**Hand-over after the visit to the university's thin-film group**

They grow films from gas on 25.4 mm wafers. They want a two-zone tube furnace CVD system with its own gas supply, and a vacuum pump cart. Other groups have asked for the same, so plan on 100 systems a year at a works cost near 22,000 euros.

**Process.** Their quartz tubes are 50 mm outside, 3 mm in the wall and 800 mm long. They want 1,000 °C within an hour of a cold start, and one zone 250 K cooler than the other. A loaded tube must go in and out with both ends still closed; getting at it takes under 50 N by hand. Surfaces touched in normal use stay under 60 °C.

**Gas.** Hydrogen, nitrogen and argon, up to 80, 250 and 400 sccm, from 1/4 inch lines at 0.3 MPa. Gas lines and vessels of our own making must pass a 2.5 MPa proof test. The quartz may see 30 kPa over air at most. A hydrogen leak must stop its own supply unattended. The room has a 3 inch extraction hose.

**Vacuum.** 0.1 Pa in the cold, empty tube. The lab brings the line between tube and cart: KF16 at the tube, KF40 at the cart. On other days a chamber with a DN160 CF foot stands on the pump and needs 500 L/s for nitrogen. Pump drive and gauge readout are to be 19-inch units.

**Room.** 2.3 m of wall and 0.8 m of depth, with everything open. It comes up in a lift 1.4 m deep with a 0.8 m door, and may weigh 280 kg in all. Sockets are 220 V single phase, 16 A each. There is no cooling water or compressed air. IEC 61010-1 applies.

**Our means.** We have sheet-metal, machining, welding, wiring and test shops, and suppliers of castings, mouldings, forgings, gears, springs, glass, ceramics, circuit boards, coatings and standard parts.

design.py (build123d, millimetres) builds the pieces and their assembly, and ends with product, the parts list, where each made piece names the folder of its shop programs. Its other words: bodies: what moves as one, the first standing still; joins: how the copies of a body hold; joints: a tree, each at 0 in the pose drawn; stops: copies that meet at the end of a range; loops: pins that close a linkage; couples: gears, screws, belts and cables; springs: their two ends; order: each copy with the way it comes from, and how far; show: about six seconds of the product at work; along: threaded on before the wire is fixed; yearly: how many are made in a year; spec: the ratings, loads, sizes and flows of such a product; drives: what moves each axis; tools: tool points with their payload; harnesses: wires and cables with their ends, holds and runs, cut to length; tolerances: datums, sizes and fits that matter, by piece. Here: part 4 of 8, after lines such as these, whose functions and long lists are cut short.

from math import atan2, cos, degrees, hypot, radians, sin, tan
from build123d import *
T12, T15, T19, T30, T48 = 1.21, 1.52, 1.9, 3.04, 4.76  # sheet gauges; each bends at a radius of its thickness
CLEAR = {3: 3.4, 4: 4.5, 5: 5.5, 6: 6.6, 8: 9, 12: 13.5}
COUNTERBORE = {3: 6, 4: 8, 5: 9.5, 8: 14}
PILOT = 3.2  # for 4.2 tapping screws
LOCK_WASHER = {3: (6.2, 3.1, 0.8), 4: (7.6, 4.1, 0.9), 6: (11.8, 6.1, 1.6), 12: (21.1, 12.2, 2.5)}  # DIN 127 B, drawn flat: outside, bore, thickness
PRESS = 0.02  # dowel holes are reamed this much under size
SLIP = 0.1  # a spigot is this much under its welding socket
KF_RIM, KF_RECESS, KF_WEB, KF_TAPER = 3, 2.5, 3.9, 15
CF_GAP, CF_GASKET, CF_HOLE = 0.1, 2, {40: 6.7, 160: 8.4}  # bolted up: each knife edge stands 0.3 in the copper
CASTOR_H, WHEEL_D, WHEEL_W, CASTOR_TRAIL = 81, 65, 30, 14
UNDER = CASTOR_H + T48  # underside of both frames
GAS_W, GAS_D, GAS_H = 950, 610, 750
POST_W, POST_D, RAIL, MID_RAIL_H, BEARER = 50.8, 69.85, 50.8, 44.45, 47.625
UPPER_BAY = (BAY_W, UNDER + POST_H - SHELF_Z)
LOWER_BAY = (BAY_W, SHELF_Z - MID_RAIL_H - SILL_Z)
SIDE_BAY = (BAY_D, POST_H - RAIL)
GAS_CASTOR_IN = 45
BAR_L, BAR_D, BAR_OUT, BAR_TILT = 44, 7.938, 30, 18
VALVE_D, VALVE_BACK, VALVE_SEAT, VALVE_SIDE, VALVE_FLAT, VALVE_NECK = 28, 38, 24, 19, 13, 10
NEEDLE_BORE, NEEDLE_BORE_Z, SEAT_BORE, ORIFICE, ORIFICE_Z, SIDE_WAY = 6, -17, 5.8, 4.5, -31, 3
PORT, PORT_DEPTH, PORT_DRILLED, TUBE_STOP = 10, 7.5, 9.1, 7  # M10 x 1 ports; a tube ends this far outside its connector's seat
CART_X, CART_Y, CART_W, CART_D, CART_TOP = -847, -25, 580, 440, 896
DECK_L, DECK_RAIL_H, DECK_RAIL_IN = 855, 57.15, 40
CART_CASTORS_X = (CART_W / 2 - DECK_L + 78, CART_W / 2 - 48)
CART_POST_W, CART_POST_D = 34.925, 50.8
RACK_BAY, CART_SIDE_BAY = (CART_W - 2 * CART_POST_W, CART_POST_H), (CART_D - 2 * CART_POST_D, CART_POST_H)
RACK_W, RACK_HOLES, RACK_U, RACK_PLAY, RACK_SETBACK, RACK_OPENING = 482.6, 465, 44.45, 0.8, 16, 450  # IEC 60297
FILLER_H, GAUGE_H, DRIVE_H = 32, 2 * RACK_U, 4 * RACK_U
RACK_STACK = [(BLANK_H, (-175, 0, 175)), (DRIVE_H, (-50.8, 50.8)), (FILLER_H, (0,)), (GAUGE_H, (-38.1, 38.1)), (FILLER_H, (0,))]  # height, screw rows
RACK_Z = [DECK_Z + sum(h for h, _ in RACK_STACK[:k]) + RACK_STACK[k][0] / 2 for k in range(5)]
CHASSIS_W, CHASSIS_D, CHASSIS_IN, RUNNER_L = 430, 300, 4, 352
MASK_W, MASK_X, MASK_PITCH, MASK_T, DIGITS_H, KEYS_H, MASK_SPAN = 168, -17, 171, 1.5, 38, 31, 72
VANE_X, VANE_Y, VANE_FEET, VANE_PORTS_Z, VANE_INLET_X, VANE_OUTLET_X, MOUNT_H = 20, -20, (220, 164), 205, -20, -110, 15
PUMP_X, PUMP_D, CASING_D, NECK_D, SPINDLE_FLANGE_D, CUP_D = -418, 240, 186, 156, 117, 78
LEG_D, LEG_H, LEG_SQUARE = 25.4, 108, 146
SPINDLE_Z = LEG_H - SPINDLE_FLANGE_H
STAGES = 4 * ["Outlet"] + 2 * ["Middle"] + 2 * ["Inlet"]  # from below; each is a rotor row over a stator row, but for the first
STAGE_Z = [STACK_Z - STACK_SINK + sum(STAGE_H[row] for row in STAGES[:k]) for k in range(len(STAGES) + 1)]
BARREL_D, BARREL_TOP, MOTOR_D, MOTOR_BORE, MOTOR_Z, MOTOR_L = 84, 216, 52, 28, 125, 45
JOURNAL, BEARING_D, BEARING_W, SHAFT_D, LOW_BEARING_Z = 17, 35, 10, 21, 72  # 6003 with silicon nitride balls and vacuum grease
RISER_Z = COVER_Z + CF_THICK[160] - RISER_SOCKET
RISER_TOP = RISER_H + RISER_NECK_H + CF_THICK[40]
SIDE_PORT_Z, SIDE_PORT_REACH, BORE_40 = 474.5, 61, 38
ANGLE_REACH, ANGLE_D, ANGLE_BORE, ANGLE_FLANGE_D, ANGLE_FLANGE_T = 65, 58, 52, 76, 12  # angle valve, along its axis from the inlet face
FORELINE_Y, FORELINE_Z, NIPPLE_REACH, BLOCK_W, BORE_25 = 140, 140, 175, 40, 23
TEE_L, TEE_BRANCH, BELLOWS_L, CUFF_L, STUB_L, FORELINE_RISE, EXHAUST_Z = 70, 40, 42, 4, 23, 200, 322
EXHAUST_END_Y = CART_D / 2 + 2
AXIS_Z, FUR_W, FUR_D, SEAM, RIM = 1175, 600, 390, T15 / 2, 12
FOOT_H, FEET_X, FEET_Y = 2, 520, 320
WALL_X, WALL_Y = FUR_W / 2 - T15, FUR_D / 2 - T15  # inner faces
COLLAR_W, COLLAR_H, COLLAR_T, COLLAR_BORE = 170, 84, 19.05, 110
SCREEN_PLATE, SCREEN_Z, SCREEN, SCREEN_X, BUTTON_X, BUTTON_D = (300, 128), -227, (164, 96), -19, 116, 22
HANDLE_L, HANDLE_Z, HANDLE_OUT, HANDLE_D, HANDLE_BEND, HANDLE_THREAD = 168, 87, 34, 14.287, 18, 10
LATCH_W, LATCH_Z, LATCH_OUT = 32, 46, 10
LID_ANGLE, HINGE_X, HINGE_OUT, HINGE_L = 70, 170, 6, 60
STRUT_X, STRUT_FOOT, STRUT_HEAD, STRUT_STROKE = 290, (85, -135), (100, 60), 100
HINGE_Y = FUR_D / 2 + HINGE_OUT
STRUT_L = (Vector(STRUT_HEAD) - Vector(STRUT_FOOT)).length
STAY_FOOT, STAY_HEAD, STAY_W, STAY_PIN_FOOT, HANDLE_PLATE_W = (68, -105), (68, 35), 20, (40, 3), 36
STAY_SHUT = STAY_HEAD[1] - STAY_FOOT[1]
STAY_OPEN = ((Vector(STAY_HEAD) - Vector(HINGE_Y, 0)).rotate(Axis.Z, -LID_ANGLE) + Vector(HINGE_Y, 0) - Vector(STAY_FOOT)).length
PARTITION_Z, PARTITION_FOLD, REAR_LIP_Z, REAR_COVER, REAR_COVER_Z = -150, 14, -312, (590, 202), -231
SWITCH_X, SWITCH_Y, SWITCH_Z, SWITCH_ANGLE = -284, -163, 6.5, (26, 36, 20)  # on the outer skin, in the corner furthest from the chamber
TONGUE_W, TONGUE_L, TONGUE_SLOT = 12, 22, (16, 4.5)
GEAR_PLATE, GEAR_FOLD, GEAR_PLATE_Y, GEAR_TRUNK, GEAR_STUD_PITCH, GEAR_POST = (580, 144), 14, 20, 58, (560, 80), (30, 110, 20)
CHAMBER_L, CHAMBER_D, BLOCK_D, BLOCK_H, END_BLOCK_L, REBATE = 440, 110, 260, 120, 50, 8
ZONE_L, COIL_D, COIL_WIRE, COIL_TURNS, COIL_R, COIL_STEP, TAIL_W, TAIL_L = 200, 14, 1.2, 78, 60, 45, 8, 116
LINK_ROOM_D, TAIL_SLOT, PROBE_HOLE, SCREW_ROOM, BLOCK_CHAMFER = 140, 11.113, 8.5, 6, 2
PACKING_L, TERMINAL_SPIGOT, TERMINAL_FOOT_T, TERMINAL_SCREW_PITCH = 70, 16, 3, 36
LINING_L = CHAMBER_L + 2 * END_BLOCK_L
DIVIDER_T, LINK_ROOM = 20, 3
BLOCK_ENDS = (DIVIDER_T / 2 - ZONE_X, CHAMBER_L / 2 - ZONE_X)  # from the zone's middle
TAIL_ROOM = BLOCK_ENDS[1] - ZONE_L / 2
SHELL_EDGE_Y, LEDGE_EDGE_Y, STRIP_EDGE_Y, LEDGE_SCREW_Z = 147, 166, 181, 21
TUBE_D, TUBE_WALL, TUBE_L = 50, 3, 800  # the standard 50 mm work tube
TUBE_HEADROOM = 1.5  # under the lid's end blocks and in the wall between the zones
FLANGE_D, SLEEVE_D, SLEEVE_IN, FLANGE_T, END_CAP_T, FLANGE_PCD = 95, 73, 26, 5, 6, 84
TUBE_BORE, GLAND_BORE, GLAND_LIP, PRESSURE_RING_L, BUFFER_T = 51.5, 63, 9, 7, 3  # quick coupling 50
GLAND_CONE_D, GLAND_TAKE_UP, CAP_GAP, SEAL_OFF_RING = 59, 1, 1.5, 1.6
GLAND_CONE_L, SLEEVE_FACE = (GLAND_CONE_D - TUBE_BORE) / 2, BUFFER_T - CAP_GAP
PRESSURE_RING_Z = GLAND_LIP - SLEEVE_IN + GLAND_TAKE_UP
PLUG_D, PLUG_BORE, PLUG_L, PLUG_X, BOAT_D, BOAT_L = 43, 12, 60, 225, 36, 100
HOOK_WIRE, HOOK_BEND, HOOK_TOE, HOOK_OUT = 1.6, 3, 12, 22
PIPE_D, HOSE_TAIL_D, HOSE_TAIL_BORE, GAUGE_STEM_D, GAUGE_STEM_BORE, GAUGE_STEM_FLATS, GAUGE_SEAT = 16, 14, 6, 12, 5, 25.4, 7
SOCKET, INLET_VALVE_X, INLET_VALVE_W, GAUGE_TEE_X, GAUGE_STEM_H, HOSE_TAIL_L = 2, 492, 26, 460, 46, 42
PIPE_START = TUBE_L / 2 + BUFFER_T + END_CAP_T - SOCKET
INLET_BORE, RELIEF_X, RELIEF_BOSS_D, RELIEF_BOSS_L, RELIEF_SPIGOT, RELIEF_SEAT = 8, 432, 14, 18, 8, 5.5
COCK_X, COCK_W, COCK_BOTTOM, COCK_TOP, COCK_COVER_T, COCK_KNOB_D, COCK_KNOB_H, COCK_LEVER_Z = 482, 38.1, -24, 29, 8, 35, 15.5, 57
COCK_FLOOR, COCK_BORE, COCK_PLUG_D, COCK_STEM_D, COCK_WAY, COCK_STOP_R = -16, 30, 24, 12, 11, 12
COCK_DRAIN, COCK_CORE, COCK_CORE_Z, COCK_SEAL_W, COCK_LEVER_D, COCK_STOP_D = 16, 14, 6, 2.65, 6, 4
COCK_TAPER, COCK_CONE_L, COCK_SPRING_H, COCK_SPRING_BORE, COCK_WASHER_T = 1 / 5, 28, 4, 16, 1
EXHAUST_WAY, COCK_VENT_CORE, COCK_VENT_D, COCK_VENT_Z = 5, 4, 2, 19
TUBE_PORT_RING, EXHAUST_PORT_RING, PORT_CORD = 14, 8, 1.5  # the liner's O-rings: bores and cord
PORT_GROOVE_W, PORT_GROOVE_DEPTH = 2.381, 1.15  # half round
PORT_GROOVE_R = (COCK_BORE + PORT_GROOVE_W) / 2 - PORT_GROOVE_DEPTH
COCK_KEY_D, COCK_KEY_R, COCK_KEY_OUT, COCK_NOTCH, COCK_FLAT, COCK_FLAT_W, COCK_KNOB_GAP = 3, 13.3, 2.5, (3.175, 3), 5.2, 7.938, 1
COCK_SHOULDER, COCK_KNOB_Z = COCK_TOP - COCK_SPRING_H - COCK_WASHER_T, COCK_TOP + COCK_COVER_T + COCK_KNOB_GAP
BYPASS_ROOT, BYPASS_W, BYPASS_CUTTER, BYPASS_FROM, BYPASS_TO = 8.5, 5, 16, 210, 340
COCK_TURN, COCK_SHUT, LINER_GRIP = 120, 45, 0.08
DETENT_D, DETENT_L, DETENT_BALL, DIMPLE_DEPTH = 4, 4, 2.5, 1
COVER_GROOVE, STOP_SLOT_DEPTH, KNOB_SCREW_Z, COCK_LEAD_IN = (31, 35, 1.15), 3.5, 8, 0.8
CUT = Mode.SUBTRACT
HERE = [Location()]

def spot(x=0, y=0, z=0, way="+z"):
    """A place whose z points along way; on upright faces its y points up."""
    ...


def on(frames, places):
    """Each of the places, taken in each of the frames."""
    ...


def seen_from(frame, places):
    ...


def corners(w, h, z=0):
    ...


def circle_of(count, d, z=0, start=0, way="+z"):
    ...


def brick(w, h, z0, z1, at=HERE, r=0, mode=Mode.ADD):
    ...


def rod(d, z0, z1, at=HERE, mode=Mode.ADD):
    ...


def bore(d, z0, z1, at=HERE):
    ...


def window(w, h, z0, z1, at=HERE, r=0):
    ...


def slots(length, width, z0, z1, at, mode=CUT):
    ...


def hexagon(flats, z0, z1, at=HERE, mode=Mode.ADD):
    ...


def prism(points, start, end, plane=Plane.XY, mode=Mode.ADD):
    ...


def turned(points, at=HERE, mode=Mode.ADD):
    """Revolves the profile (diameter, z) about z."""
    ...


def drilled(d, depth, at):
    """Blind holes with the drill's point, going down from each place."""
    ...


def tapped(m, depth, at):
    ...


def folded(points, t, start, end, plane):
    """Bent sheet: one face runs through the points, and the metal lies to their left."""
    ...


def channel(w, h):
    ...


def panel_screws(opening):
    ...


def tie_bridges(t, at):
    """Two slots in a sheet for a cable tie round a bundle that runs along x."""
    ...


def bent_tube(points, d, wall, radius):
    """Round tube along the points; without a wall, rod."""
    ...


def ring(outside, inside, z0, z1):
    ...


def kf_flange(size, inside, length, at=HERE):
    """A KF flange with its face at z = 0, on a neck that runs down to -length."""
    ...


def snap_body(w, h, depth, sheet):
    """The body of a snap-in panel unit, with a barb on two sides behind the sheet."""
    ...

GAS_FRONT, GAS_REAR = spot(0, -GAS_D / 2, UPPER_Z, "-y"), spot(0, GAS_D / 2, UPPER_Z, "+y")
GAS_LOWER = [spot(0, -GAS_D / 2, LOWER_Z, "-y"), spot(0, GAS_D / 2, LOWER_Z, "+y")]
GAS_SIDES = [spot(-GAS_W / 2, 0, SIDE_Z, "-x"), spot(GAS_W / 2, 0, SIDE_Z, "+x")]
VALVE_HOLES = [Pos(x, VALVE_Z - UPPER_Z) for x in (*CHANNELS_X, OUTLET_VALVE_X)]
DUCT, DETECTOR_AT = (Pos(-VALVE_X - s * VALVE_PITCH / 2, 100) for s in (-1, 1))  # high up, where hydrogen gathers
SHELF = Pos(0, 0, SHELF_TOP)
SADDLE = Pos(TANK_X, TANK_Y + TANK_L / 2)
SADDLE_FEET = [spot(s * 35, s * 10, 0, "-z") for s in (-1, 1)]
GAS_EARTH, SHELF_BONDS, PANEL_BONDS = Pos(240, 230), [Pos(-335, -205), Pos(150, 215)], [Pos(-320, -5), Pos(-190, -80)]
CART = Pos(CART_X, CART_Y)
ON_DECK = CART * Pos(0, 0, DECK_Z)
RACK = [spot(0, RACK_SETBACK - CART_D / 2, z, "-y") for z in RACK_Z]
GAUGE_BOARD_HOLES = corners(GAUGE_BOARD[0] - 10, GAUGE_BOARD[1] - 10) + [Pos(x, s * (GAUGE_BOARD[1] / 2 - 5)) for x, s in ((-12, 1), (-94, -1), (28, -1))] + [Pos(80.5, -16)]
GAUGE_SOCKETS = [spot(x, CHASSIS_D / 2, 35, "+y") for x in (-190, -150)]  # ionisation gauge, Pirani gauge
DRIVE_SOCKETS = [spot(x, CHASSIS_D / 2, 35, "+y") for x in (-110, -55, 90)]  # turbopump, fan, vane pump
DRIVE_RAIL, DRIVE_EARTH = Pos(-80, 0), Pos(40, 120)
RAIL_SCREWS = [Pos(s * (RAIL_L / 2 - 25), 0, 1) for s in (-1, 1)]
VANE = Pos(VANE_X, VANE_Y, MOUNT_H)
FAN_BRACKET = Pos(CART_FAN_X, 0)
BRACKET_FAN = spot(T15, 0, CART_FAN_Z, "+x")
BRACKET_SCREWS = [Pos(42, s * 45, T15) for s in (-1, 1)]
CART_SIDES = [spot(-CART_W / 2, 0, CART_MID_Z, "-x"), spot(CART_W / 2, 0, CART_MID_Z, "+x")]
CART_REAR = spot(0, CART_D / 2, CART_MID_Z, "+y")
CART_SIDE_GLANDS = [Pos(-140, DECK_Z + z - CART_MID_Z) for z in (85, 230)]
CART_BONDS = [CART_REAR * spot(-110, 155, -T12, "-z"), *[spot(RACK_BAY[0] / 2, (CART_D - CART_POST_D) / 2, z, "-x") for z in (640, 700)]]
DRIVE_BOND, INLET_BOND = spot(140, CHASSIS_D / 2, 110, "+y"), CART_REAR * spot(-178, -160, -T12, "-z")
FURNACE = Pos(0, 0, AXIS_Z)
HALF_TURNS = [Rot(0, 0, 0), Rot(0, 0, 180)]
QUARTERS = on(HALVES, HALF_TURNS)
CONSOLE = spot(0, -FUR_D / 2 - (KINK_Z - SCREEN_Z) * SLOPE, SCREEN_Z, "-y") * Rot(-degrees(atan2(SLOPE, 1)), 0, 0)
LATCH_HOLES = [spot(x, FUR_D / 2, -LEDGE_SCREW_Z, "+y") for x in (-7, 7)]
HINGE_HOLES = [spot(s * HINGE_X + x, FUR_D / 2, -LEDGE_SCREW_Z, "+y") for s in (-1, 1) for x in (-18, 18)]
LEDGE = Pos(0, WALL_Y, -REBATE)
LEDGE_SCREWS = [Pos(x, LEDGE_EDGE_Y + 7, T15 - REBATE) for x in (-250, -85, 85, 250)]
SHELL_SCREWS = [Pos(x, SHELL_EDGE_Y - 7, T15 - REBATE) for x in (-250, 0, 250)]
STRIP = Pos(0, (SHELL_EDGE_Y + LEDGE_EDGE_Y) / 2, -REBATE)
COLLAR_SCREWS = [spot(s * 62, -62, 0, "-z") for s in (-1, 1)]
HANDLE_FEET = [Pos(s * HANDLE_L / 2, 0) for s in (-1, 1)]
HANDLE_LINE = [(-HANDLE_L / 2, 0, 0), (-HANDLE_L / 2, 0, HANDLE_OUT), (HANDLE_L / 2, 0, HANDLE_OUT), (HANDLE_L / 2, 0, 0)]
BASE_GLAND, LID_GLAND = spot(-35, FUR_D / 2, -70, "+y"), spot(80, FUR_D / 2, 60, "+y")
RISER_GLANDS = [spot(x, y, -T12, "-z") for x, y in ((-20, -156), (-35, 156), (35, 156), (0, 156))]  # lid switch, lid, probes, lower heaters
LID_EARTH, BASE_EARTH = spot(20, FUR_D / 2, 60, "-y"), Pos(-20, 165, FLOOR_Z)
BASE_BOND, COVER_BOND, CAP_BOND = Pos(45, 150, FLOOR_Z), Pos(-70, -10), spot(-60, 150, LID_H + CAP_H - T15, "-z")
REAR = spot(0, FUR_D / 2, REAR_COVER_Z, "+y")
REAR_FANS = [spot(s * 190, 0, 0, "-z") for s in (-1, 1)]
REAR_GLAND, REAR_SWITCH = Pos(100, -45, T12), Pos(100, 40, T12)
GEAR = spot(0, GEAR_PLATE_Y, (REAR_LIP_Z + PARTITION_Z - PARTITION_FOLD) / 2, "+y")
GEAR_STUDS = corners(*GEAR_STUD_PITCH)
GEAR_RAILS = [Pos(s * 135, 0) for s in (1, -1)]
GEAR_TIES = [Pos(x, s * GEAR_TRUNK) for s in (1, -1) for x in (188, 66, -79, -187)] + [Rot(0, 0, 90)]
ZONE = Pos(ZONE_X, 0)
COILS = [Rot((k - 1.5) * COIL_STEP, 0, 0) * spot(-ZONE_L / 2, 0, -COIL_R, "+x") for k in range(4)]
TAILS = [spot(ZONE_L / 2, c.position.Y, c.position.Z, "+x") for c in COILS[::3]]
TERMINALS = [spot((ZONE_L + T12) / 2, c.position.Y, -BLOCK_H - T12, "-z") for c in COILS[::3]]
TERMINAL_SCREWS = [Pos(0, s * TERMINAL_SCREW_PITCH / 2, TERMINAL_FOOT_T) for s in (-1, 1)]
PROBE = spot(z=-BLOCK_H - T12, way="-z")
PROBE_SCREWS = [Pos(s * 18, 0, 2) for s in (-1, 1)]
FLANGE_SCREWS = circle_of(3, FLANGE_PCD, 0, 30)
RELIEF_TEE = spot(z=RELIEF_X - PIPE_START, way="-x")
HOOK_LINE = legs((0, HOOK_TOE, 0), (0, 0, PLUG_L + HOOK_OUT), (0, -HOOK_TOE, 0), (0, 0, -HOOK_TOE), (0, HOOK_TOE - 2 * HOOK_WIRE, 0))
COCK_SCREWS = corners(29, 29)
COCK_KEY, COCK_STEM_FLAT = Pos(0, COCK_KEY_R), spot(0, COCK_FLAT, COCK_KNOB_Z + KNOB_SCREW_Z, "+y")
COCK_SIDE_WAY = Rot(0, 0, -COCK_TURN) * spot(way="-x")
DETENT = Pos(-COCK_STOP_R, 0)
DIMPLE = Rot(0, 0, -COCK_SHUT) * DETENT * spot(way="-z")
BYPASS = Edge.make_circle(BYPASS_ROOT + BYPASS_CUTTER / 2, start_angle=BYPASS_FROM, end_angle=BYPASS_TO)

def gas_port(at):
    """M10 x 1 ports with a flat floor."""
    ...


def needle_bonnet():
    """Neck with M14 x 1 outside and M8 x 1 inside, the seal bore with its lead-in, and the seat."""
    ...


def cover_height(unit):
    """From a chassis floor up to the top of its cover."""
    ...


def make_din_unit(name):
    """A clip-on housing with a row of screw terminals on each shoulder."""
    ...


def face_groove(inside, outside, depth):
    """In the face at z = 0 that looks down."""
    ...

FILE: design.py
def make_switchgear_plate():
    with BuildPart() as p:
        folded(channel(GEAR_PLATE[1], GEAR_FOLD), T15, -GEAR_PLATE[0] / 2, GEAR_PLATE[0] / 2, Plane.YZ)
        bore(5.5, -T15, 0, GEAR_STUDS)
        bore(CLEAR[4], -3, 0, on(GEAR_RAILS, RAIL_SCREWS))
        tie_bridges(T15, GEAR_TIES)
    return p.part


def make_plate_post():
    """One leg is welded to a side wall; the other lies under z = 0 and carries two studs for the switchgear plate."""
    (reach, height, drop), wall = GEAR_POST, GEAR_STUD_PITCH[0] / 2 - WALL_X
    with BuildPart() as p:
        folded([(wall + reach, 0), (wall, 0), (wall, -drop)], T15, -height / 2, height / 2, Plane.XZ)
        bore(4, -T15, 0, on(HALF_TURNS, Pos(0, GEAR_STUD_PITCH[1] / 2)))
    return p.part


def make_ledge():
    with BuildPart() as p:
        folded([(0, -28), (0, 0), (LEDGE_EDGE_Y - WALL_Y, 0)], T48, -LINING_L / 2, LINING_L / 2, Plane.YZ)
        for m, places in ((3, LATCH_HOLES), (4, LEDGE_SCREWS), (5, HINGE_HOLES)):
            bore(m, -7, 0, seen_from(LEDGE, places))
    return p.part


def make_switch_bracket():
    """Its flat leg lies under z = 0; the other is welded to a side wall."""
    (reach, width, drop), wall = SWITCH_ANGLE, -WALL_X - SWITCH_X
    with BuildPart() as p:
        folded([(wall + reach, 0), (wall, 0), (wall, -drop)], T15, -width / 2, width / 2, Plane.XZ)
        window(12.2, 24.2, -T15, 0)
    return p.part


def make_switch_striker():
    """One leg is welded to the lid's side; the other is the tongue that enters the switch."""
    wall = -WALL_X - SWITCH_X
    with BuildPart() as p:
        folded([(-T15 / 2, TONGUE_L), (-T15 / 2, 0), (wall, 0), (wall, -SWITCH_ANGLE[2])], T15, -TONGUE_W / 2, TONGUE_W / 2, Plane.XZ)
    return p.part


def make_collar_half():
    with BuildPart() as p:
        prism([(-COLLAR_W / 2, -SEAM), (-COLLAR_W / 2, -COLLAR_H, 6), (COLLAR_W / 2, -COLLAR_H, 6), (COLLAR_W / 2, -SEAM)], 0, COLLAR_T)
        bore(COLLAR_BORE, 0, COLLAR_T)
        tapped(4, 9, COLLAR_SCREWS)
    return p.part


def make_screen_plate():
    with BuildPart() as p:
        brick(*SCREEN_PLATE, 0, T19, r=1.5)
        window(SCREEN[0] - 3.8, SCREEN[1] - 3.8, 0, T19, Pos(SCREEN_X, 0))
        bore(19.2, 0, T19, Pos(BUTTON_X, 0))
    return p.part


def make_touch_screen():
    with BuildPart() as p:
        snap_body(SCREEN[0] - 4, SCREEN[1] - 4, 30, T19)
        brick(*SCREEN, 0, 2, r=1)
        window(SCREEN[0] - 4, SCREEN[1] - 4, 1, 2)
    return p.part


def make_screen_glass():
    with BuildPart() as p:
        brick(SCREEN[0] - 4, SCREEN[1] - 4, 1, 2)
    return p.part


def make_power_button():
    with BuildPart() as p:
        turned([(0, -32), (17, -32), (17, -16), (19, -16), (19, 0), (BUTTON_D, 0), (BUTTON_D, 3, 1), (14, 3), (14, 0), (0, 0)])
    return p.part


def make_lid_handle():
    with BuildPart() as p:
        bent_tube(HANDLE_LINE, HANDLE_D, 0, HANDLE_BEND)
        tapped(6, HANDLE_THREAD, on(HANDLE_FEET, spot(way="-z")))
    return p.part


def make_handle_plate():
    """Spreads a pull on the handle over the lid's front."""
    with BuildPart() as p:
        brick(HANDLE_L + HANDLE_PLATE_W, HANDLE_PLATE_W, 0, T30, r=4)
        bore(CLEAR[6], 0, T30, HANDLE_FEET)
    return p.part


def make_latch_base():
    """z along the pivot, x away from the wall."""
    with BuildPart() as p:
        prism([(-LATCH_OUT, -32), (2 - LATCH_OUT, -32), (2 - LATCH_OUT, 6), (-LATCH_OUT, 6)], -LATCH_W / 2, LATCH_W / 2)
        for start in (-LATCH_W / 2, LATCH_W / 2 - 1.5):
            prism([(-LATCH_OUT, -32), (4, -14), (4, 6, 4), (-LATCH_OUT, 6)], start, start + 1.5)
        rod(3, -LATCH_W / 2, LATCH_W / 2)
        bore(CLEAR[3], 0, 2, [spot(-LATCH_OUT, LEDGE_SCREW_Z - LATCH_Z, z, "+x") for z in (-7, 7)])
    return p.part

def make_latch_hasp():
    half = LATCH_W / 2 - 1.6
    with BuildPart() as p:
        prism([(5, 0), (5, -54), (1, -76), (-7, -76), (-7, -73), (-1, -73), (3, -54), (3, 0)], -half, half)
        rod(10, -half, half)
        prism([(3, -half), (3, half), (-28, half, 14), (-28, -half, 14)], 3.5, 8, Plane.YZ)  # thumb lever
        bore(3.1, -half, half)
    return p.part


def make_latch_keeper():
    with BuildPart() as p:
        brick(26, 12, 0, 8, r=1)
        for width, start in ((CLEAR[3], 0), (6.5, 2)):  # set to the hasp in its slots
            slots(width + 2, width, start, 8, [Pos(x, 0) * Rot(0, 0, 90) for x in (-7, 7)])
    return p.part


def make_hinge_leaf(side):
    """z along the pin, x toward the wall; side -1 is the base's leaf, with the pin."""
    with BuildPart() as p:
        brick(3, 31, -HINGE_L / 2, HINGE_L / 2, Pos(HINGE_OUT - 1.5, side * 16.5))
        rod(11, -HINGE_L / 2, HINGE_L / 2)
        if side < 0:
            window(14, 14, -15.1, 15.1)
            rod(6, -16, 16)
        else:
            window(14, 14, 15, HINGE_L / 2, [spot(), spot(way="-z")])
            bore(6.06, -15, 15)
        bore(CLEAR[5], -3, 0, [spot(HINGE_OUT, side * LEDGE_SCREW_Z, z, "+x") for z in (-18, 18)])
    return p.part


def make_strut_pin():
    eye = WALL_X - STRUT_X
    with BuildPart() as p:
        turned([(0, 0), (19, 0), (19, eye - 2.6), (9.95, eye - 2.6), (9.95, eye + 2.6), (8, eye + 2.6), (8, eye + 3.7), (9.95, eye + 3.7),
                (9.95, eye + 4.8), (9, eye + 5.3), (0, eye + 5.3)])
    return p.part


def make_stay_pin():
    """Its wide foot spreads the 700 N of a lid pushed against its stop over the side wall."""
    with BuildPart() as p:
        add(make_strut_pin())
        rod(STAY_PIN_FOOT[0], 0, STAY_PIN_FOOT[1])
    return p.part


def strut_eye(z):
    turned([(10, -2.5), (18, -2.5), (18, 2.5), (10, 2.5)], spot(z=z, way="+x"))


def make_strut_barrel():
    top = 40 + STRUT_STROKE
    with BuildPart() as p:
        strut_eye(0)
        brick(5, 8, 7, 14)
        rod(15, 14, top)
        bore(12.1, 28, top - 4)
        bore(6.06, top - 4, top)
    return p.part


def make_strut_rod():
    with BuildPart() as p:
        strut_eye(STRUT_L)
        brick(5, 8, STRUT_L - 14, STRUT_L - 7)
        rod(6, 36, STRUT_L - 14)
        rod(12, 30, 36)
    return p.part


def make_lid_stay():
    """The end of its slot stops the lid, which spares the gas struts."""
    with BuildPart() as p:
        slots(STAY_OPEN + STAY_W, STAY_W, -T48 / 2, T48 / 2, Pos(STAY_OPEN / 2, 0), Mode.ADD)
        slots(STAY_OPEN - STAY_SHUT + 12, 10.2, -T48, T48, Pos((STAY_OPEN + STAY_SHUT) / 2 - 1, 0))
        bore(10.2, -T48, T48)
    return p.part


def make_rubber_foot():
    with BuildPart() as p:
        turned([(0, -FOOT_H), (16.8, -FOOT_H), (20, 0), (0, 0)])
    return p.part


def make_solid_state_relay():
    with BuildPart() as p:
        add(make_din_unit("Solid state relay"))
        window(4, 90, 16, 52, [Pos(k * 7, 0) for k in range(-2, 3)])  # its heat sink
    return p.part


# ---------------------------------------------------------------- Furnace: chamber
def make_inner_shell():
    half = [(BLOCK_D / 2, -BLOCK_H), (BLOCK_D / 2, -REBATE), (SHELL_EDGE_Y, -REBATE)]
    zones = on(HALF_TURNS, ZONE)
    with BuildPart() as p:
        folded(half[::-1] + [(-y, z) for y, z in half], T12, -LINING_L / 2, LINING_L / 2, Plane.YZ)
        bore(TERMINAL_SPIGOT + 0.4, -T12, 0, on(zones, TERMINALS))
        bore(PROBE_HOLE, -T12, 0, on(zones, PROBE))
        bore(PILOT, -5, 0, on(HALF_TURNS, SHELL_SCREWS) + on(on(zones, PROBE), PROBE_SCREWS) + on(on(zones, TERMINALS), TERMINAL_SCREWS))
    return p.part


def make_shell_end():
    half = BLOCK_D / 2 + T12
    with BuildPart() as p:
        prism([(-half, -REBATE), (-half, -BLOCK_H - T12, 2 * T12), (half, -BLOCK_H - T12, 2 * T12), (half, -REBATE)], 0, T12)
        bore(COLLAR_BORE + 1, 0, T12)
    return p.part


def make_vent_strip():
    inner = BLOCK_D / 2 - REBATE + 0.5
    with BuildPart() as p:
        brick(LINING_L, STRIP_EDGE_Y - inner, 0, T15, Pos(0, (STRIP_EDGE_Y + inner) / 2 - STRIP.position.Y), r=2)
        slots(48, 5, 0, T15, [Pos(59 * k, y) for k in range(-4, 5) for y in (-5, 5)])
        bore(5, -T15, 0, seen_from(STRIP, LEDGE_SCREWS + SHELL_SCREWS))
    return p.part


def fibre_section(start, end):
    y = BLOCK_D / 2
    half = [(y - BLOCK_CHAMFER, -BLOCK_H), (y, BLOCK_CHAMFER - BLOCK_H), (y, -REBATE), (y - REBATE, -REBATE), (y - REBATE, 0)]
    prism(half + [(-u, v) for u, v in half[::-1]], start, end, Plane.YZ)


def heater_block():
    fibre_section(*BLOCK_ENDS)
    bore(CHAMBER_D, *BLOCK_ENDS, spot(way="+x"))
    bore(LINK_ROOM_D, ZONE_L / 2, CHAMBER_L / 2, [spot(way="+x"), spot(way="-x")])  # room for the links
    bore(COIL_D, 0, ZONE_L, COILS)  # each breaks into the chamber and leaves two lips
    window(TAIL_SLOT, BLOCK_H, 0, TAIL_ROOM, on(TAILS, Pos(0, -BLOCK_H / 2)))
    drilled(SCREW_ROOM, 12, on(TERMINALS, TERMINAL_SCREWS))


def make_upper_heater_block():
    with BuildPart() as p:
        heater_block()
    return p.part


def make_lower_heater_block():
    with BuildPart() as p:
        heater_block()
        bore(PROBE_HOLE, -BLOCK_H, 0, PROBE)
        drilled(SCREW_ROOM, 12, on(PROBE, PROBE_SCREWS))
    return p.part


def make_zone_divider():
    """Half of the wall between the zones; it stands between the heater blocks, under the vent strips."""
    with BuildPart() as p:
        fibre_section(-DIVIDER_T / 2, DIVIDER_T / 2)
        bore(TUBE_D + 2 * TUBE_HEADROOM, -DIVIDER_T, DIVIDER_T, spot(way="+x"))
    return p.part


def end_block(seat):
    with BuildPart() as p:
        fibre_section(0, END_BLOCK_L)
        rod(COLLAR_BORE, 0, (FUR_W - CHAMBER_L) / 2 - 0.5, spot(way="+x"))
        split(bisect_by=Plane.XY, keep=Keep.BOTTOM)
        bore(seat, 0, FUR_W, spot(way="+x"))
    return p.part


def make_end_block():
    return end_block(TUBE_D)


def make_lid_end_block():
    return end_block(TUBE_D + 2 * TUBE_HEADROOM)


def make_heating_coil():
    return ring(COIL_D, COIL_D - 2 * COIL_WIRE, 0, ZONE_L)


def make_coil_link():
    with BuildPart() as p:
        slots(2 * COIL_R * sin(radians(COIL_STEP / 2)) + COIL_D, COIL_D, 0, T12, HERE, Mode.ADD)
    return p.part


def make_coil_tail():
    with BuildPart() as p:
        rod(COIL_D, 0, T12)
        brick(TAIL_W, TAIL_L, 0, T12, Pos(0, -TAIL_L / 2))
    return p.part


def make_tail_packing():
    """Shuts the tail's way through the lining against the chamber's hot air; drawn about the terminal."""
    with BuildPart() as p:
        brick(TAIL_ROOM, TAIL_SLOT, -T12 - PACKING_L, -T12, Pos((TAIL_ROOM - T12) / 2, 0))
        window(T12, TAIL_W, -BLOCK_H, 0)
    return p.part


def make_heater_terminal():
    """The tail brings it 3 W, and in the fans' air it stays near 150 C."""
    with BuildPart() as p:
        turned([(0, -T12), (TERMINAL_SPIGOT, -T12), (TERMINAL_SPIGOT, 0), (22, 0), (22, 20, 2), (0, 20)])
        slots(TERMINAL_SCREW_PITCH + 14, 14, 0, TERMINAL_FOOT_T, Rot(0, 0, 90), Mode.ADD)
        window(T12, TAIL_W, -T12, 20)
        bore(5, -TERMINAL_FOOT_T, 0, TERMINAL_SCREWS)
    return p.part


def make_thermocouple():
    with BuildPart() as p:
        turned([(0, TUBE_D / 2 + 4 - BLOCK_H), (8, TUBE_D / 2 + 4 - BLOCK_H, 3), (8, 0), (22, 0), (22, 16), (0, 16)])
        slots(48, 14, 0, 2, HERE, Mode.ADD)
        bore(CLEAR[4], -2, 0, PROBE_SCREWS)
    return p.part


def make_lid_switch():
    """Worked through a slot that no finger enters."""
    with BuildPart() as p:
        snap_body(24, 12, 26, T15)
        brick(28, 16, 0, 2, r=1)
        window(*TONGUE_SLOT, 2 * SWITCH_Z - TONGUE_L - 3, 2)
        brick(0.8, 4.8, -34, -26, [Pos(x, 0) for x in (-6, 6)])
    return p.part


# ---------------------------------------------------------------- Tube and its ends; z runs outward from the tube's end
def make_quartz_tube():
    return ring(TUBE_D, TUBE_D - 2 * TUBE_WALL, -TUBE_L / 2, TUBE_L / 2)


def make_heat_plug():
    with BuildPart() as p:
        rod(PLUG_D, 0, PLUG_L)
        chamfer(p.edges().filter_by(GeomType.CIRCLE), BLOCK_CHAMFER)
        bore(PLUG_BORE, 0, PLUG_L)
    return p.part


def make_plug_hook():
    """Lies in the plug's bore, with a toe behind it and an eye to pull it out by."""
    with BuildPart() as p:
        bent_tube(HOOK_LINE, HOOK_WIRE, 0, HOOK_BEND)
    return p.part


def make_sample_boat():
    with BuildPart() as p:
        add(ring(BOAT_D, BOAT_D - 4, -BOAT_L / 2, BOAT_L / 2))
        split(bisect_by=Plane.XZ)
    return p.part


def make_flange_sleeve():
    lip, face = GLAND_LIP - SLEEVE_IN, SLEEVE_FACE
    with BuildPart() as p:
        turned([(TUBE_BORE, -SLEEVE_IN), (SLEEVE_D - 2, -SLEEVE_IN), (SLEEVE_D, 1 - SLEEVE_IN), (SLEEVE_D, face - FLANGE_T), (FLANGE_D, face - FLANGE_T),
                (FLANGE_D, face), (GLAND_BORE + 1, face), (GLAND_BORE, face - 1), (GLAND_BORE, lip), (GLAND_CONE_D, lip), (TUBE_BORE, lip - GLAND_CONE_L)])
        bore(5, face - FLANGE_T, face, FLANGE_SCREWS)
    return p.part


def make_pressure_ring():
    with BuildPart() as p:
        add(ring(GLAND_BORE - 0.2, TUBE_BORE, 0, PRESSURE_RING_L))
        chamfer(p.edges().filter_by(GeomType.CIRCLE), 0.2)
    return p.part


def make_flange_cap():
    nose = PRESSURE_RING_Z + PRESSURE_RING_L + GLAND_TAKE_UP - BUFFER_T
    with BuildPart() as p:
        turned([(COCK_WAY, 0), (TUBE_BORE, 0), (TUBE_BORE, nose + GLAND_CONE_L), (GLAND_CONE_D, nose), (GLAND_BORE - 0.6, nose), (GLAND_BORE - 0.2, nose + 0.6),
                (GLAND_BORE - 0.2, 0), (FLANGE_D, 0), (FLANGE_D, END_CAP_T - 1), (FLANGE_D - 2, END_CAP_T), (PIPE_D, END_CAP_T),
                (PIPE_D, END_CAP_T - SOCKET), (COCK_WAY, END_CAP_T - SOCKET)])
        bore(CLEAR[5], 0, END_CAP_T, FLANGE_SCREWS)
    return p.part


def make_inlet_pipe():
    length, tee, d = INLET_VALVE_X - INLET_VALVE_W / 2 + SOCKET - PIPE_START, GAUGE_TEE_X - PIPE_START, PIPE_D - SLIP
    with BuildPart() as p:
        turned([(INLET_BORE, 0), (d - 1, 0), (d, 0.5), (d, tee - 10), (21, tee - 8), (21, tee + 8), (d, tee + 10), (d, length - 0.5), (d - 1, length), (INLET_BORE, length)])
        bore(GAUGE_STEM_BORE, 0, PIPE_D, spot(z=tee, way="+y"))
        bore(GAUGE_STEM_D, GAUGE_SEAT, PIPE_D, spot(z=tee, way="+y"))
        bore(GAUGE_STEM_BORE, 0, PIPE_D, RELIEF_TEE)
        bore(RELIEF_SPIGOT, RELIEF_SEAT, PIPE_D, RELIEF_TEE)
    return p.part


def make_relief_boss():
    spigot = RELIEF_SPIGOT - SLIP
    with BuildPart() as p:
        turned([(GAUGE_STEM_BORE, 0), (spigot - 0.6, 0), (spigot, 0.3), (spigot, 5), (RELIEF_BOSS_D, 8), (RELIEF_BOSS_D, RELIEF_BOSS_L), (GAUGE_STEM_BORE, RELIEF_BOSS_L)])
        gas_port(Pos(0, 0, RELIEF_BOSS_L))
    return p.part


def make_gauge_stem():
    top = GAUGE_STEM_H - GAUGE_SEAT
    with BuildPart() as p:
        rod(GAUGE_STEM_D - SLIP, 0, top - 10)
        hexagon(GAUGE_STEM_FLATS, top - 11, top)
        bore(GAUGE_STEM_BORE, 0, top)
        gas_port(Pos(0, 0, top))
    return p.part


def make_tube_gauge():
    with BuildPart() as p:
        brick(47, 26, 7, 74, r=2)
        rod(12, 0, 7)
        rod(PORT, -6, 0)
        brick(24, 12, 74, 77, r=2)  # its socket
        bore(4, -6, 12)
    return p.part


def make_inlet_valve_body():
    outlet, inlet = spot(-INLET_VALVE_W / 2, 0, -VALVE_SIDE, "-x"), spot(INLET_VALVE_W / 2, 0, -VALVE_SEAT - 5, "+x")
    with BuildPart() as p:
        brick(INLET_VALVE_W, 19.05, -VALVE_BACK, -T12, r=1)
        needle_bonnet()
        bore(SIDE_WAY, -INLET_VALVE_W / 2, 0, [inlet, outlet])
        bore(PIPE_D, -SOCKET, 0, outlet)
        bore(HOSE_TAIL_D, -SOCKET, 0, inlet)
    return p.part


def make_hose_tail():
    d = HOSE_TAIL_D - SLIP
    with BuildPart() as p:
        turned([(HOSE_TAIL_BORE, -SOCKET), (d - 1, -SOCKET), (d, 0.5 - SOCKET), (d, 12), (10, 17), (10, 20), (d, 30, 6), (d, HOSE_TAIL_L - 5, 6), (9, HOSE_TAIL_L),
                (HOSE_TAIL_BORE, HOSE_TAIL_L)])
    return p.part


def make_gas_flange():
    """Takes the metal hose from the gas cabinet."""
    d, neck = HOSE_TAIL_D - SLIP, 10
    with BuildPart() as p:
        turned([(HOSE_TAIL_BORE, -SOCKET), (d - 1, -SOCKET), (d, 0.5 - SOCKET), (d, HOSE_TAIL_L - neck), (HOSE_TAIL_BORE, HOSE_TAIL_L - neck)])
        kf_flange(16, HOSE_TAIL_BORE, neck, Pos(0, 0, HOSE_TAIL_L))  # KF16
    return p.part


def make_outlet_pipe():
    length, d = COCK_X - COCK_W / 2 + SOCKET - PIPE_START, PIPE_D - SLIP
    with BuildPart() as p:
        turned([(COCK_WAY, 0), (d - 1, 0), (d, 0.5), (d, 16), (13, 20), (13, length - 20), (19, length - 12), (19, length - SOCKET), (d, length - SOCKET),
                (d, length - 0.5), (d - 1, length), (COCK_WAY, length)])
    return p.part


# ---------------------------------------------------------------- Three-way outlet valve, about the tube's axis
def cock_ports():
    bore(COCK_WAY, 0, COCK_W, spot(way="-x"))
    bore(EXHAUST_WAY, 0, COCK_W, spot(way="+x"))


def make_outlet_valve_body():
    with BuildPart() as p:
        brick(COCK_W, COCK_W, COCK_BOTTOM, COCK_TOP, r=1.5)
        bore(COCK_BORE, COCK_FLOOR, COCK_TOP)
        turned([(0, COCK_TOP), (COCK_BORE + COCK_LEAD_IN, COCK_TOP), (COCK_BORE, COCK_TOP - COCK_LEAD_IN / 2), (0, COCK_TOP - COCK_LEAD_IN / 2)], mode=CUT)
        bore(COCK_DRAIN, COCK_BOTTOM, COCK_FLOOR)
        cock_ports()
        bore(PIPE_D, -SOCKET, 0, spot(-COCK_W / 2, way="-x"))
        bore(HOSE_TAIL_D, -SOCKET, 0, spot(COCK_W / 2, way="+x"))
        tapped(3, 7, on(Pos(0, 0, COCK_TOP), COCK_SCREWS))
    return p.part


def cock_cone(z):
    return COCK_PLUG_D + COCK_TAPER * z, z


def saddle(ring_bore, r, steps=24):
    """Planes across an O-ring that is laid round x on an upright cylinder of radius r."""
    circle = [(place.position.X, place.position.Y) for place in circle_of(steps, ring_bore + PORT_CORD)]
    line = [((r ** 2 - y ** 2) ** 0.5, y, z) for y, z in circle + circle[:1]]
    return [Plane((x, y, z), x_dir=(x, y, 0), z_dir=(y * z / x, -z, y)) for x, y, z in line]


def saddle_ring(ring_bore, r, cord):
    with BuildPart() as p:
        with BuildSketch(mode=Mode.PRIVATE) as section:
            Circle(cord / 2)
        sections = [plane * section.face() for plane in saddle(ring_bore, r)]
        middle = len(sections) // 2
        loft(sections[:middle + 1])
        loft(sections[middle:])
    return p.part


def make_port_seal(ring_bore):
    """A standard O-ring, as it lies bent round the liner."""
    return saddle_ring(ring_bore, (COCK_BORE - PORT_GROOVE_DEPTH) / 2, PORT_CORD)


def liner_blank():
    outside, mouth = COCK_BORE + LINER_GRIP, cock_cone(COCK_CONE_L / 2 + 1)
    with BuildPart() as p:
        turned([cock_cone(COCK_FLOOR), (COCK_BORE - 0.8, COCK_FLOOR), (outside, COCK_FLOOR + 1.5), (outside, COCK_TOP), (mouth[0], COCK_TOP), mouth], Rot(0, 0, -90))
    return p.part


def make_outlet_valve_liner():
    """Pressed in with a greased O-ring round each port, which the body's bore squeezes by 23%."""
    grooves = [turn * saddle_ring(size, PORT_GROOVE_R, PORT_GROOVE_W) for turn, size in zip(HALF_TURNS, (EXHAUST_PORT_RING, TUBE_PORT_RING))]
    with BuildPart() as p:
        add(liner_blank())
        window(COCK_NOTCH[0], 8, COCK_TOP - COCK_NOTCH[1], COCK_TOP, COCK_KEY)  # a pin in the cover keeps it from turning
        cock_ports()
        add(grooves, mode=CUT)
    return p.part


def make_outlet_valve_plug():
    stem, seal = COCK_STEM_D - 0.05, COCK_TOP + (COCK_COVER_T - COCK_SEAL_W) / 2
    half, guide = COCK_CONE_L / 2, COCK_SPRING_BORE - 0.4
    with BuildPart() as p:
        turned([(0, -half), (cock_cone(-half)[0] - 1, -half), cock_cone(1 - half), cock_cone(half), (COCK_PLUG_D - 2, half + 2), (COCK_PLUG_D - 2, COCK_SHOULDER),
                (guide, COCK_SHOULDER), (guide, COCK_SHOULDER + 3), (stem, COCK_SHOULDER + 3), (stem, seal), (8.8, seal),
                (8.8, seal + COCK_SEAL_W), (stem, seal + COCK_SEAL_W), (stem, COCK_LEVER_Z + 3.7), (stem - 1, COCK_LEVER_Z + 4.5), (0, COCK_LEVER_Z + 4.5)])
        drilled(COCK_CORE, COCK_CORE_Z - COCK_FLOOR, spot(z=COCK_FLOOR, way="-z"))  # the way to the vacuum port
        bore(COCK_WAY, 0, COCK_W, COCK_SIDE_WAY)
        drilled(COCK_VENT_CORE, COCK_VENT_Z + COCK_VENT_D, spot(way="-z"))  # the vent to the spring's room
        bore(COCK_VENT_D, 0, COCK_W, spot(z=COCK_VENT_Z, way="+x"))
        with BuildSketch():
            SlotArc(BYPASS, BYPASS_CUTTER)
        extrude(amount=BYPASS_W / 2, both=True, mode=CUT)  # the way round to the exhaust
        bore(COCK_LEVER_D - PRESS, -COCK_W, COCK_W, spot(z=COCK_LEVER_Z, way="+x"))
        window(COCK_STEM_D, COCK_FLAT_W, 0, 2, COCK_STEM_FLAT)  # for the knob's set screw
    return p.part


def make_outlet_valve_cover():
    with BuildPart() as p:
        brick(COCK_W, COCK_W, 0, COCK_COVER_T, r=1.5)
        turned([(0, 0), (COCK_STEM_D + 2 * COCK_LEAD_IN, 0), (COCK_STEM_D, COCK_LEAD_IN), (COCK_STEM_D, COCK_COVER_T), (0, COCK_COVER_T)], mode=CUT)
        face_groove(*COVER_GROOVE)
        bore(CLEAR[3], 0, COCK_COVER_T, COCK_SCREWS)
        bore(COUNTERBORE[3], COCK_COVER_T - 3.5, COCK_COVER_T, COCK_SCREWS)
        drilled(COCK_STOP_D - PRESS, 5, Pos(COCK_STOP_R, 0, COCK_COVER_T))
        drilled(DETENT_D - PRESS, DETENT_L + 1, DETENT * Pos(0, 0, COCK_COVER_T))
        drilled(COCK_KEY_D - PRESS, 4.2, COCK_KEY * spot(way="-z"))
    return p.part


def make_outlet_valve_knob():
    with BuildPart() as p:
        turned([(COCK_STEM_D, 0), (COCK_KNOB_D, 0, 2), (COCK_KNOB_D, COCK_KNOB_H, 3), (COCK_STEM_D, COCK_KNOB_H)])
        with BuildSketch():
            SlotArc(Edge.make_circle(COCK_STOP_R, start_angle=0.5 - COCK_TURN, end_angle=-0.5), COCK_STOP_D + 0.2)
        extrude(amount=STOP_SLOT_DEPTH, mode=CUT)
        drilled(DETENT_BALL, DIMPLE_DEPTH, DIMPLE)
        bore(4, 0, COCK_KNOB_D, spot(z=KNOB_SCREW_Z, way="+y"))
    return p.part


def make_ball_detent():
    """The ball is pressed in by the knob, and springs out by 0.7 into its dimple."""
    with BuildPart() as p:
        rod(DETENT_D, -DETENT_L, 0)
        turned([(0, 0), (DETENT_D + 0.6, 0), (DETENT_D + 0.6, 0.6), (DETENT_BALL, 0.6), (0.8, COCK_KNOB_GAP), (0, COCK_KNOB_GAP)])
    return p.part


# ---------------------------------------------------------------- Where each copy stands
GAS_CASTORS = [p * Rot(0, 0, 90 if p.position.Y > 0 else -90) for p in corners(GAS_W - 2 * GAS_CASTOR_IN, GAS_D - 2 * GAS_CASTOR_IN, CASTOR_H)]
GAS_PANEL_SCREWS = on([GAS_FRONT, GAS_REAR], panel_screws(UPPER_BAY)) + on(GAS_LOWER, panel_screws(LOWER_BAY)) + on(GAS_SIDES, panel_screws(SIDE_BAY))
PANEL_VALVES = [p * Rot(0, 0, turn) for p, turn in zip(on(GAS_FRONT, VALVE_HOLES), (0, 0, 0, 90))]
PANEL_NEEDLES = on(on(GAS_FRONT, VALVE_HOLES), Rot(0, 0, 90 + BAR_TILT))
FASCIA_FACE = GAS_FRONT * Pos(0, 0, T15)
HYDROGEN_DETECTOR = GAS_REAR * DETECTOR_AT * Pos(0, 0, -T12) * Rot(0, 180, 0)
ON_SADDLE = on(on(SHELF * SADDLE, SADDLE_FEET), spot(z=-T19, way="-z"))
ON_WASHER = {m: Pos(0, 0, t) for m, (_, _, t) in LOCK_WASHER.items()}

CART_CASTORS = [CART * Pos(x, s * (CART_D / 2 - DECK_RAIL_IN), CASTOR_H) for x in CART_CASTORS_X for s in (-1, 1)]
CASTORS = GAS_CASTORS + CART_CASTORS
ALL_PANEL_SCREWS = GAS_PANEL_SCREWS + on(on(CART, CART_SIDES), panel_screws(CART_SIDE_BAY)) + on(CART * CART_REAR, panel_screws(RACK_BAY))
DRIVE_FACE, GAUGE_FACE = CART * RACK[1], CART * RACK[3]
DRIVE_FLOOR, GAUGE_FLOOR = (CART * Pos(0, RACK_SETBACK + T19 + (CHASSIS_D - CART_D) / 2, RACK_Z[k] - RACK_STACK[k][0] / 2 + CHASSIS_IN + T12) for k in (1, 3))
CHASSIS_COVERS = [DRIVE_FLOOR * Pos(0, 0, cover_height(DRIVE_H)), GAUGE_FLOOR * Pos(0, 0, cover_height(GAUGE_H))]
SOCKETS = on(DRIVE_FLOOR, DRIVE_SOCKETS) + on(GAUGE_FLOOR, GAUGE_SOCKETS)
TIE_MOUNTS = [*[spot(-RACK_BAY[0] / 2, (CART_D - CART_POST_D) / 2, z, "+x") * Rot(0, 0, 90) for z in (190, 340, 480)], Pos(-190, 105), Pos(-65, 160)]
UNDER_MOUNTS = on(on(ON_DECK * Pos(VANE_X, VANE_Y), corners(*VANE_FEET)), spot(z=-T30, way="-z"))
UNDER_BRACKET = on(on(ON_DECK * FAN_BRACKET, BRACKET_SCREWS), spot(z=-T15 - T30, way="-z"))
GAUGE_STANDOFFS = on(GAUGE_FACE * Pos(MASK_X, 0), GAUGE_BOARD_HOLES)

PUMP = ON_DECK * Pos(PUMP_X, 0)
PUMP_BASE, SPINDLE, RISER = (PUMP * Pos(0, 0, z) for z in (LEG_H, SPINDLE_Z, RISER_Z))
BEARINGS = [PUMP * Pos(0, 0, z) for z in (LOW_BEARING_Z, BARREL_TOP - BEARING_W)]
# Stator halves and spacers are fitted face down: the stator blades stand on their sheet.
STATOR_SEATS, SPACER_TOPS = list(zip(STAGES[1:], STAGE_Z[1:])), list(zip(STAGES[1:], STAGE_Z[2:]))
ION_GAUGE = RISER * Pos(0, 0, RISER_TOP + CF_GAP)
RISER_PORT = PUMP * spot(-SIDE_PORT_REACH, 0, SIDE_PORT_Z, "-x")
ANGLE_VALVE = RISER_PORT * Pos(0, 0, KF_WEB)
VALVE_PORT = ANGLE_VALVE * spot(-ANGLE_REACH, 0, ANGLE_REACH, "-x") * Rot(0, 0, 90)
NIPPLE = PUMP * spot(NIPPLE_REACH, FORELINE_Y, FORELINE_Z, "+x")
TEE = PUMP * spot(NIPPLE_REACH + KF_WEB, FORELINE_Y, FORELINE_Z, "-x")
GAUGE_BRANCH = PUMP * Pos(NIPPLE_REACH + KF_WEB + TEE_BRANCH, FORELINE_Y, FORELINE_Z + TEE_BRANCH)
VANE_INLET, VANE_OUTLET = (ON_DECK * VANE * Pos(x, 0, VANE_PORTS_Z) for x in (VANE_INLET_X, VANE_OUTLET_X))
EXHAUST_PORT = ON_DECK * spot(VANE_X + VANE_OUTLET_X, EXHAUST_END_Y + STUB_L, EXHAUST_Z, "+y")
KF_MIDDLE, KF_MATE = Pos(0, 0, KF_WEB / 2), spot(z=KF_WEB, way="-z")
KF40_JOINTS = on([RISER_PORT * Rot(0, 0, 180), VALVE_PORT * Rot(0, 0, -105) * KF_MATE], KF_MIDDLE)
KF25_JOINTS = on([NIPPLE * Rot(0, 0, 90), VANE_INLET * Rot(0, 0, 90)], KF_MIDDLE)
KF16_JOINTS = on([GAUGE_BRANCH * Rot(0, 0, -90), VANE_OUTLET * Rot(0, 0, 90)], KF_MIDDLE)

TUBE_ENDS = on(FURNACE, [spot(-TUBE_L / 2, way="-x"), spot(TUBE_L / 2, way="+x")])
INLET_PIPE = FURNACE * spot(-PIPE_START, way="-x")
RELIEF_BOSS = INLET_PIPE * RELIEF_TEE * Pos(0, 0, RELIEF_SEAT)
INLET_VALVE = FURNACE * spot(-INLET_VALVE_X, VALVE_SIDE, 0, "+y")
NEEDLES = [*PANEL_NEEDLES, INLET_VALVE]
COCK = FURNACE * Pos(COCK_X, 0)
COCK_KNOB = COCK * Pos(0, 0, COCK_KNOB_Z)
TUBE_VACUUM_PORT = COCK * spot(z=COCK_BOTTOM - STUB_L, way="-z")
HOSE_TAILS = [INLET_VALVE * spot(INLET_VALVE_W / 2, 0, -VALVE_SEAT - 5, "+x"), COCK * spot(COCK_W / 2, way="+x")]
FOUR = on(FURNACE, QUARTERS)

ZONES = on(FOUR, ZONE)
COLLARS = on(FOUR, spot(FUR_W / 2, way="+x"))
HINGES = [FURNACE * spot(s * HINGE_X, HINGE_Y, 0, "-x") for s in (-1, 1)]
LATCH = FURNACE * spot(0, -FUR_D / 2 - LATCH_OUT, LATCH_Z, "-x")
STRUTS = [FURNACE * Pos(s * STRUT_X, *STRUT_FOOT) * Rot(-degrees(atan2(STRUT_HEAD[0] - STRUT_FOOT[0], STRUT_HEAD[1] - STRUT_FOOT[1])), 0, 0) for s in (-1, 1)]
STRUT_HEADS = on(STRUTS, spot(z=STRUT_L, way="-z"))  # the rods point down, so that the oil wets the seals and damps the stroke
STAYS = [FURNACE * spot(s * STRUT_X, *STAY_FOOT, "-x") * Rot(0, 0, 90) for s in (-1, 1)]
STRUT_PINS = [FURNACE * spot(s * WALL_X, *at, side) for pair in ((STRUT_FOOT, STAY_FOOT), (STRUT_HEAD, STAY_HEAD))
              for s, side in ((-1, "+x"), (1, "-x")) for at in pair]
CONSOLE_FACE = FURNACE * CONSOLE * Pos(0, 0, T19)
FANS = on(FURNACE * REAR, REAR_FANS) + [ON_DECK * FAN_BRACKET * BRACKET_FAN]
POWER_RAIL, CONTROL_RAIL, CART_RAIL = RAILS = on(FURNACE * GEAR, GEAR_RAILS) + [DRIVE_FLOOR * DRIVE_RAIL]
UNDER_RAILS = [screw * spot(z=-1 - t, way="-z") for rail, t in zip(RAILS, (T15, T15, T12)) for screw in on(rail, RAIL_SCREWS)]
GLANDS = [(FURNACE * BASE_GLAND, T15), (FURNACE * LID_GLAND, T15), (FURNACE * REAR * REAR_GLAND, T12),  # place, sheet
          *[(place, T12) for place in on(CART * CART_SIDES[0], CART_SIDE_GLANDS)]]
SMALL_GLANDS = on(FURNACE * Pos(0, 0, PARTITION_Z), RISER_GLANDS)
EARTHS = [(FURNACE * BASE_EARTH, T15), (FURNACE * LID_EARTH, T15), (SHELF * GAS_EARTH * Pos(0, 0, -T15), T15),  # place, sheet
          *[(floor * DRIVE_EARTH * Pos(0, 0, -T12), T12) for floor in (DRIVE_FLOOR, GAUGE_FLOOR)],
          *[(SHELF * place * Pos(0, 0, -T15), T15) for place in SHELF_BONDS], (FURNACE * BASE_BOND, T15)]
BONDS = [*[panel * place * spot(z=-T12, way="-z") for panel, place in zip((GAS_FRONT, GAS_REAR), PANEL_BONDS)], FURNACE * REAR * COVER_BOND * spot(way="-z"),
         *on(CART, CART_BONDS), DRIVE_FLOOR * DRIVE_BOND, CART * INLET_BOND, FURNACE * CAP_BOND]
HEAT_PLUGS = on(on(FURNACE, HALF_TURNS[::-1]), spot(PLUG_X, 0, (PLUG_D - TUBE_D) / 2 + TUBE_WALL, "+x"))
BOAT = FURNACE * spot(z=(BOAT_D - TUBE_D) / 2 + TUBE_WALL, way="+x")
SUBSTRATE = Pos(0, 0, BOAT.position.Z - ((BOAT_D / 2 - 2) ** 2 - 12.7 ** 2) ** 0.5)

PLACES = {
    # Gas cabinet
    "Cabinet post": corners(GAS_W - POST_W, GAS_D - POST_D, UNDER),
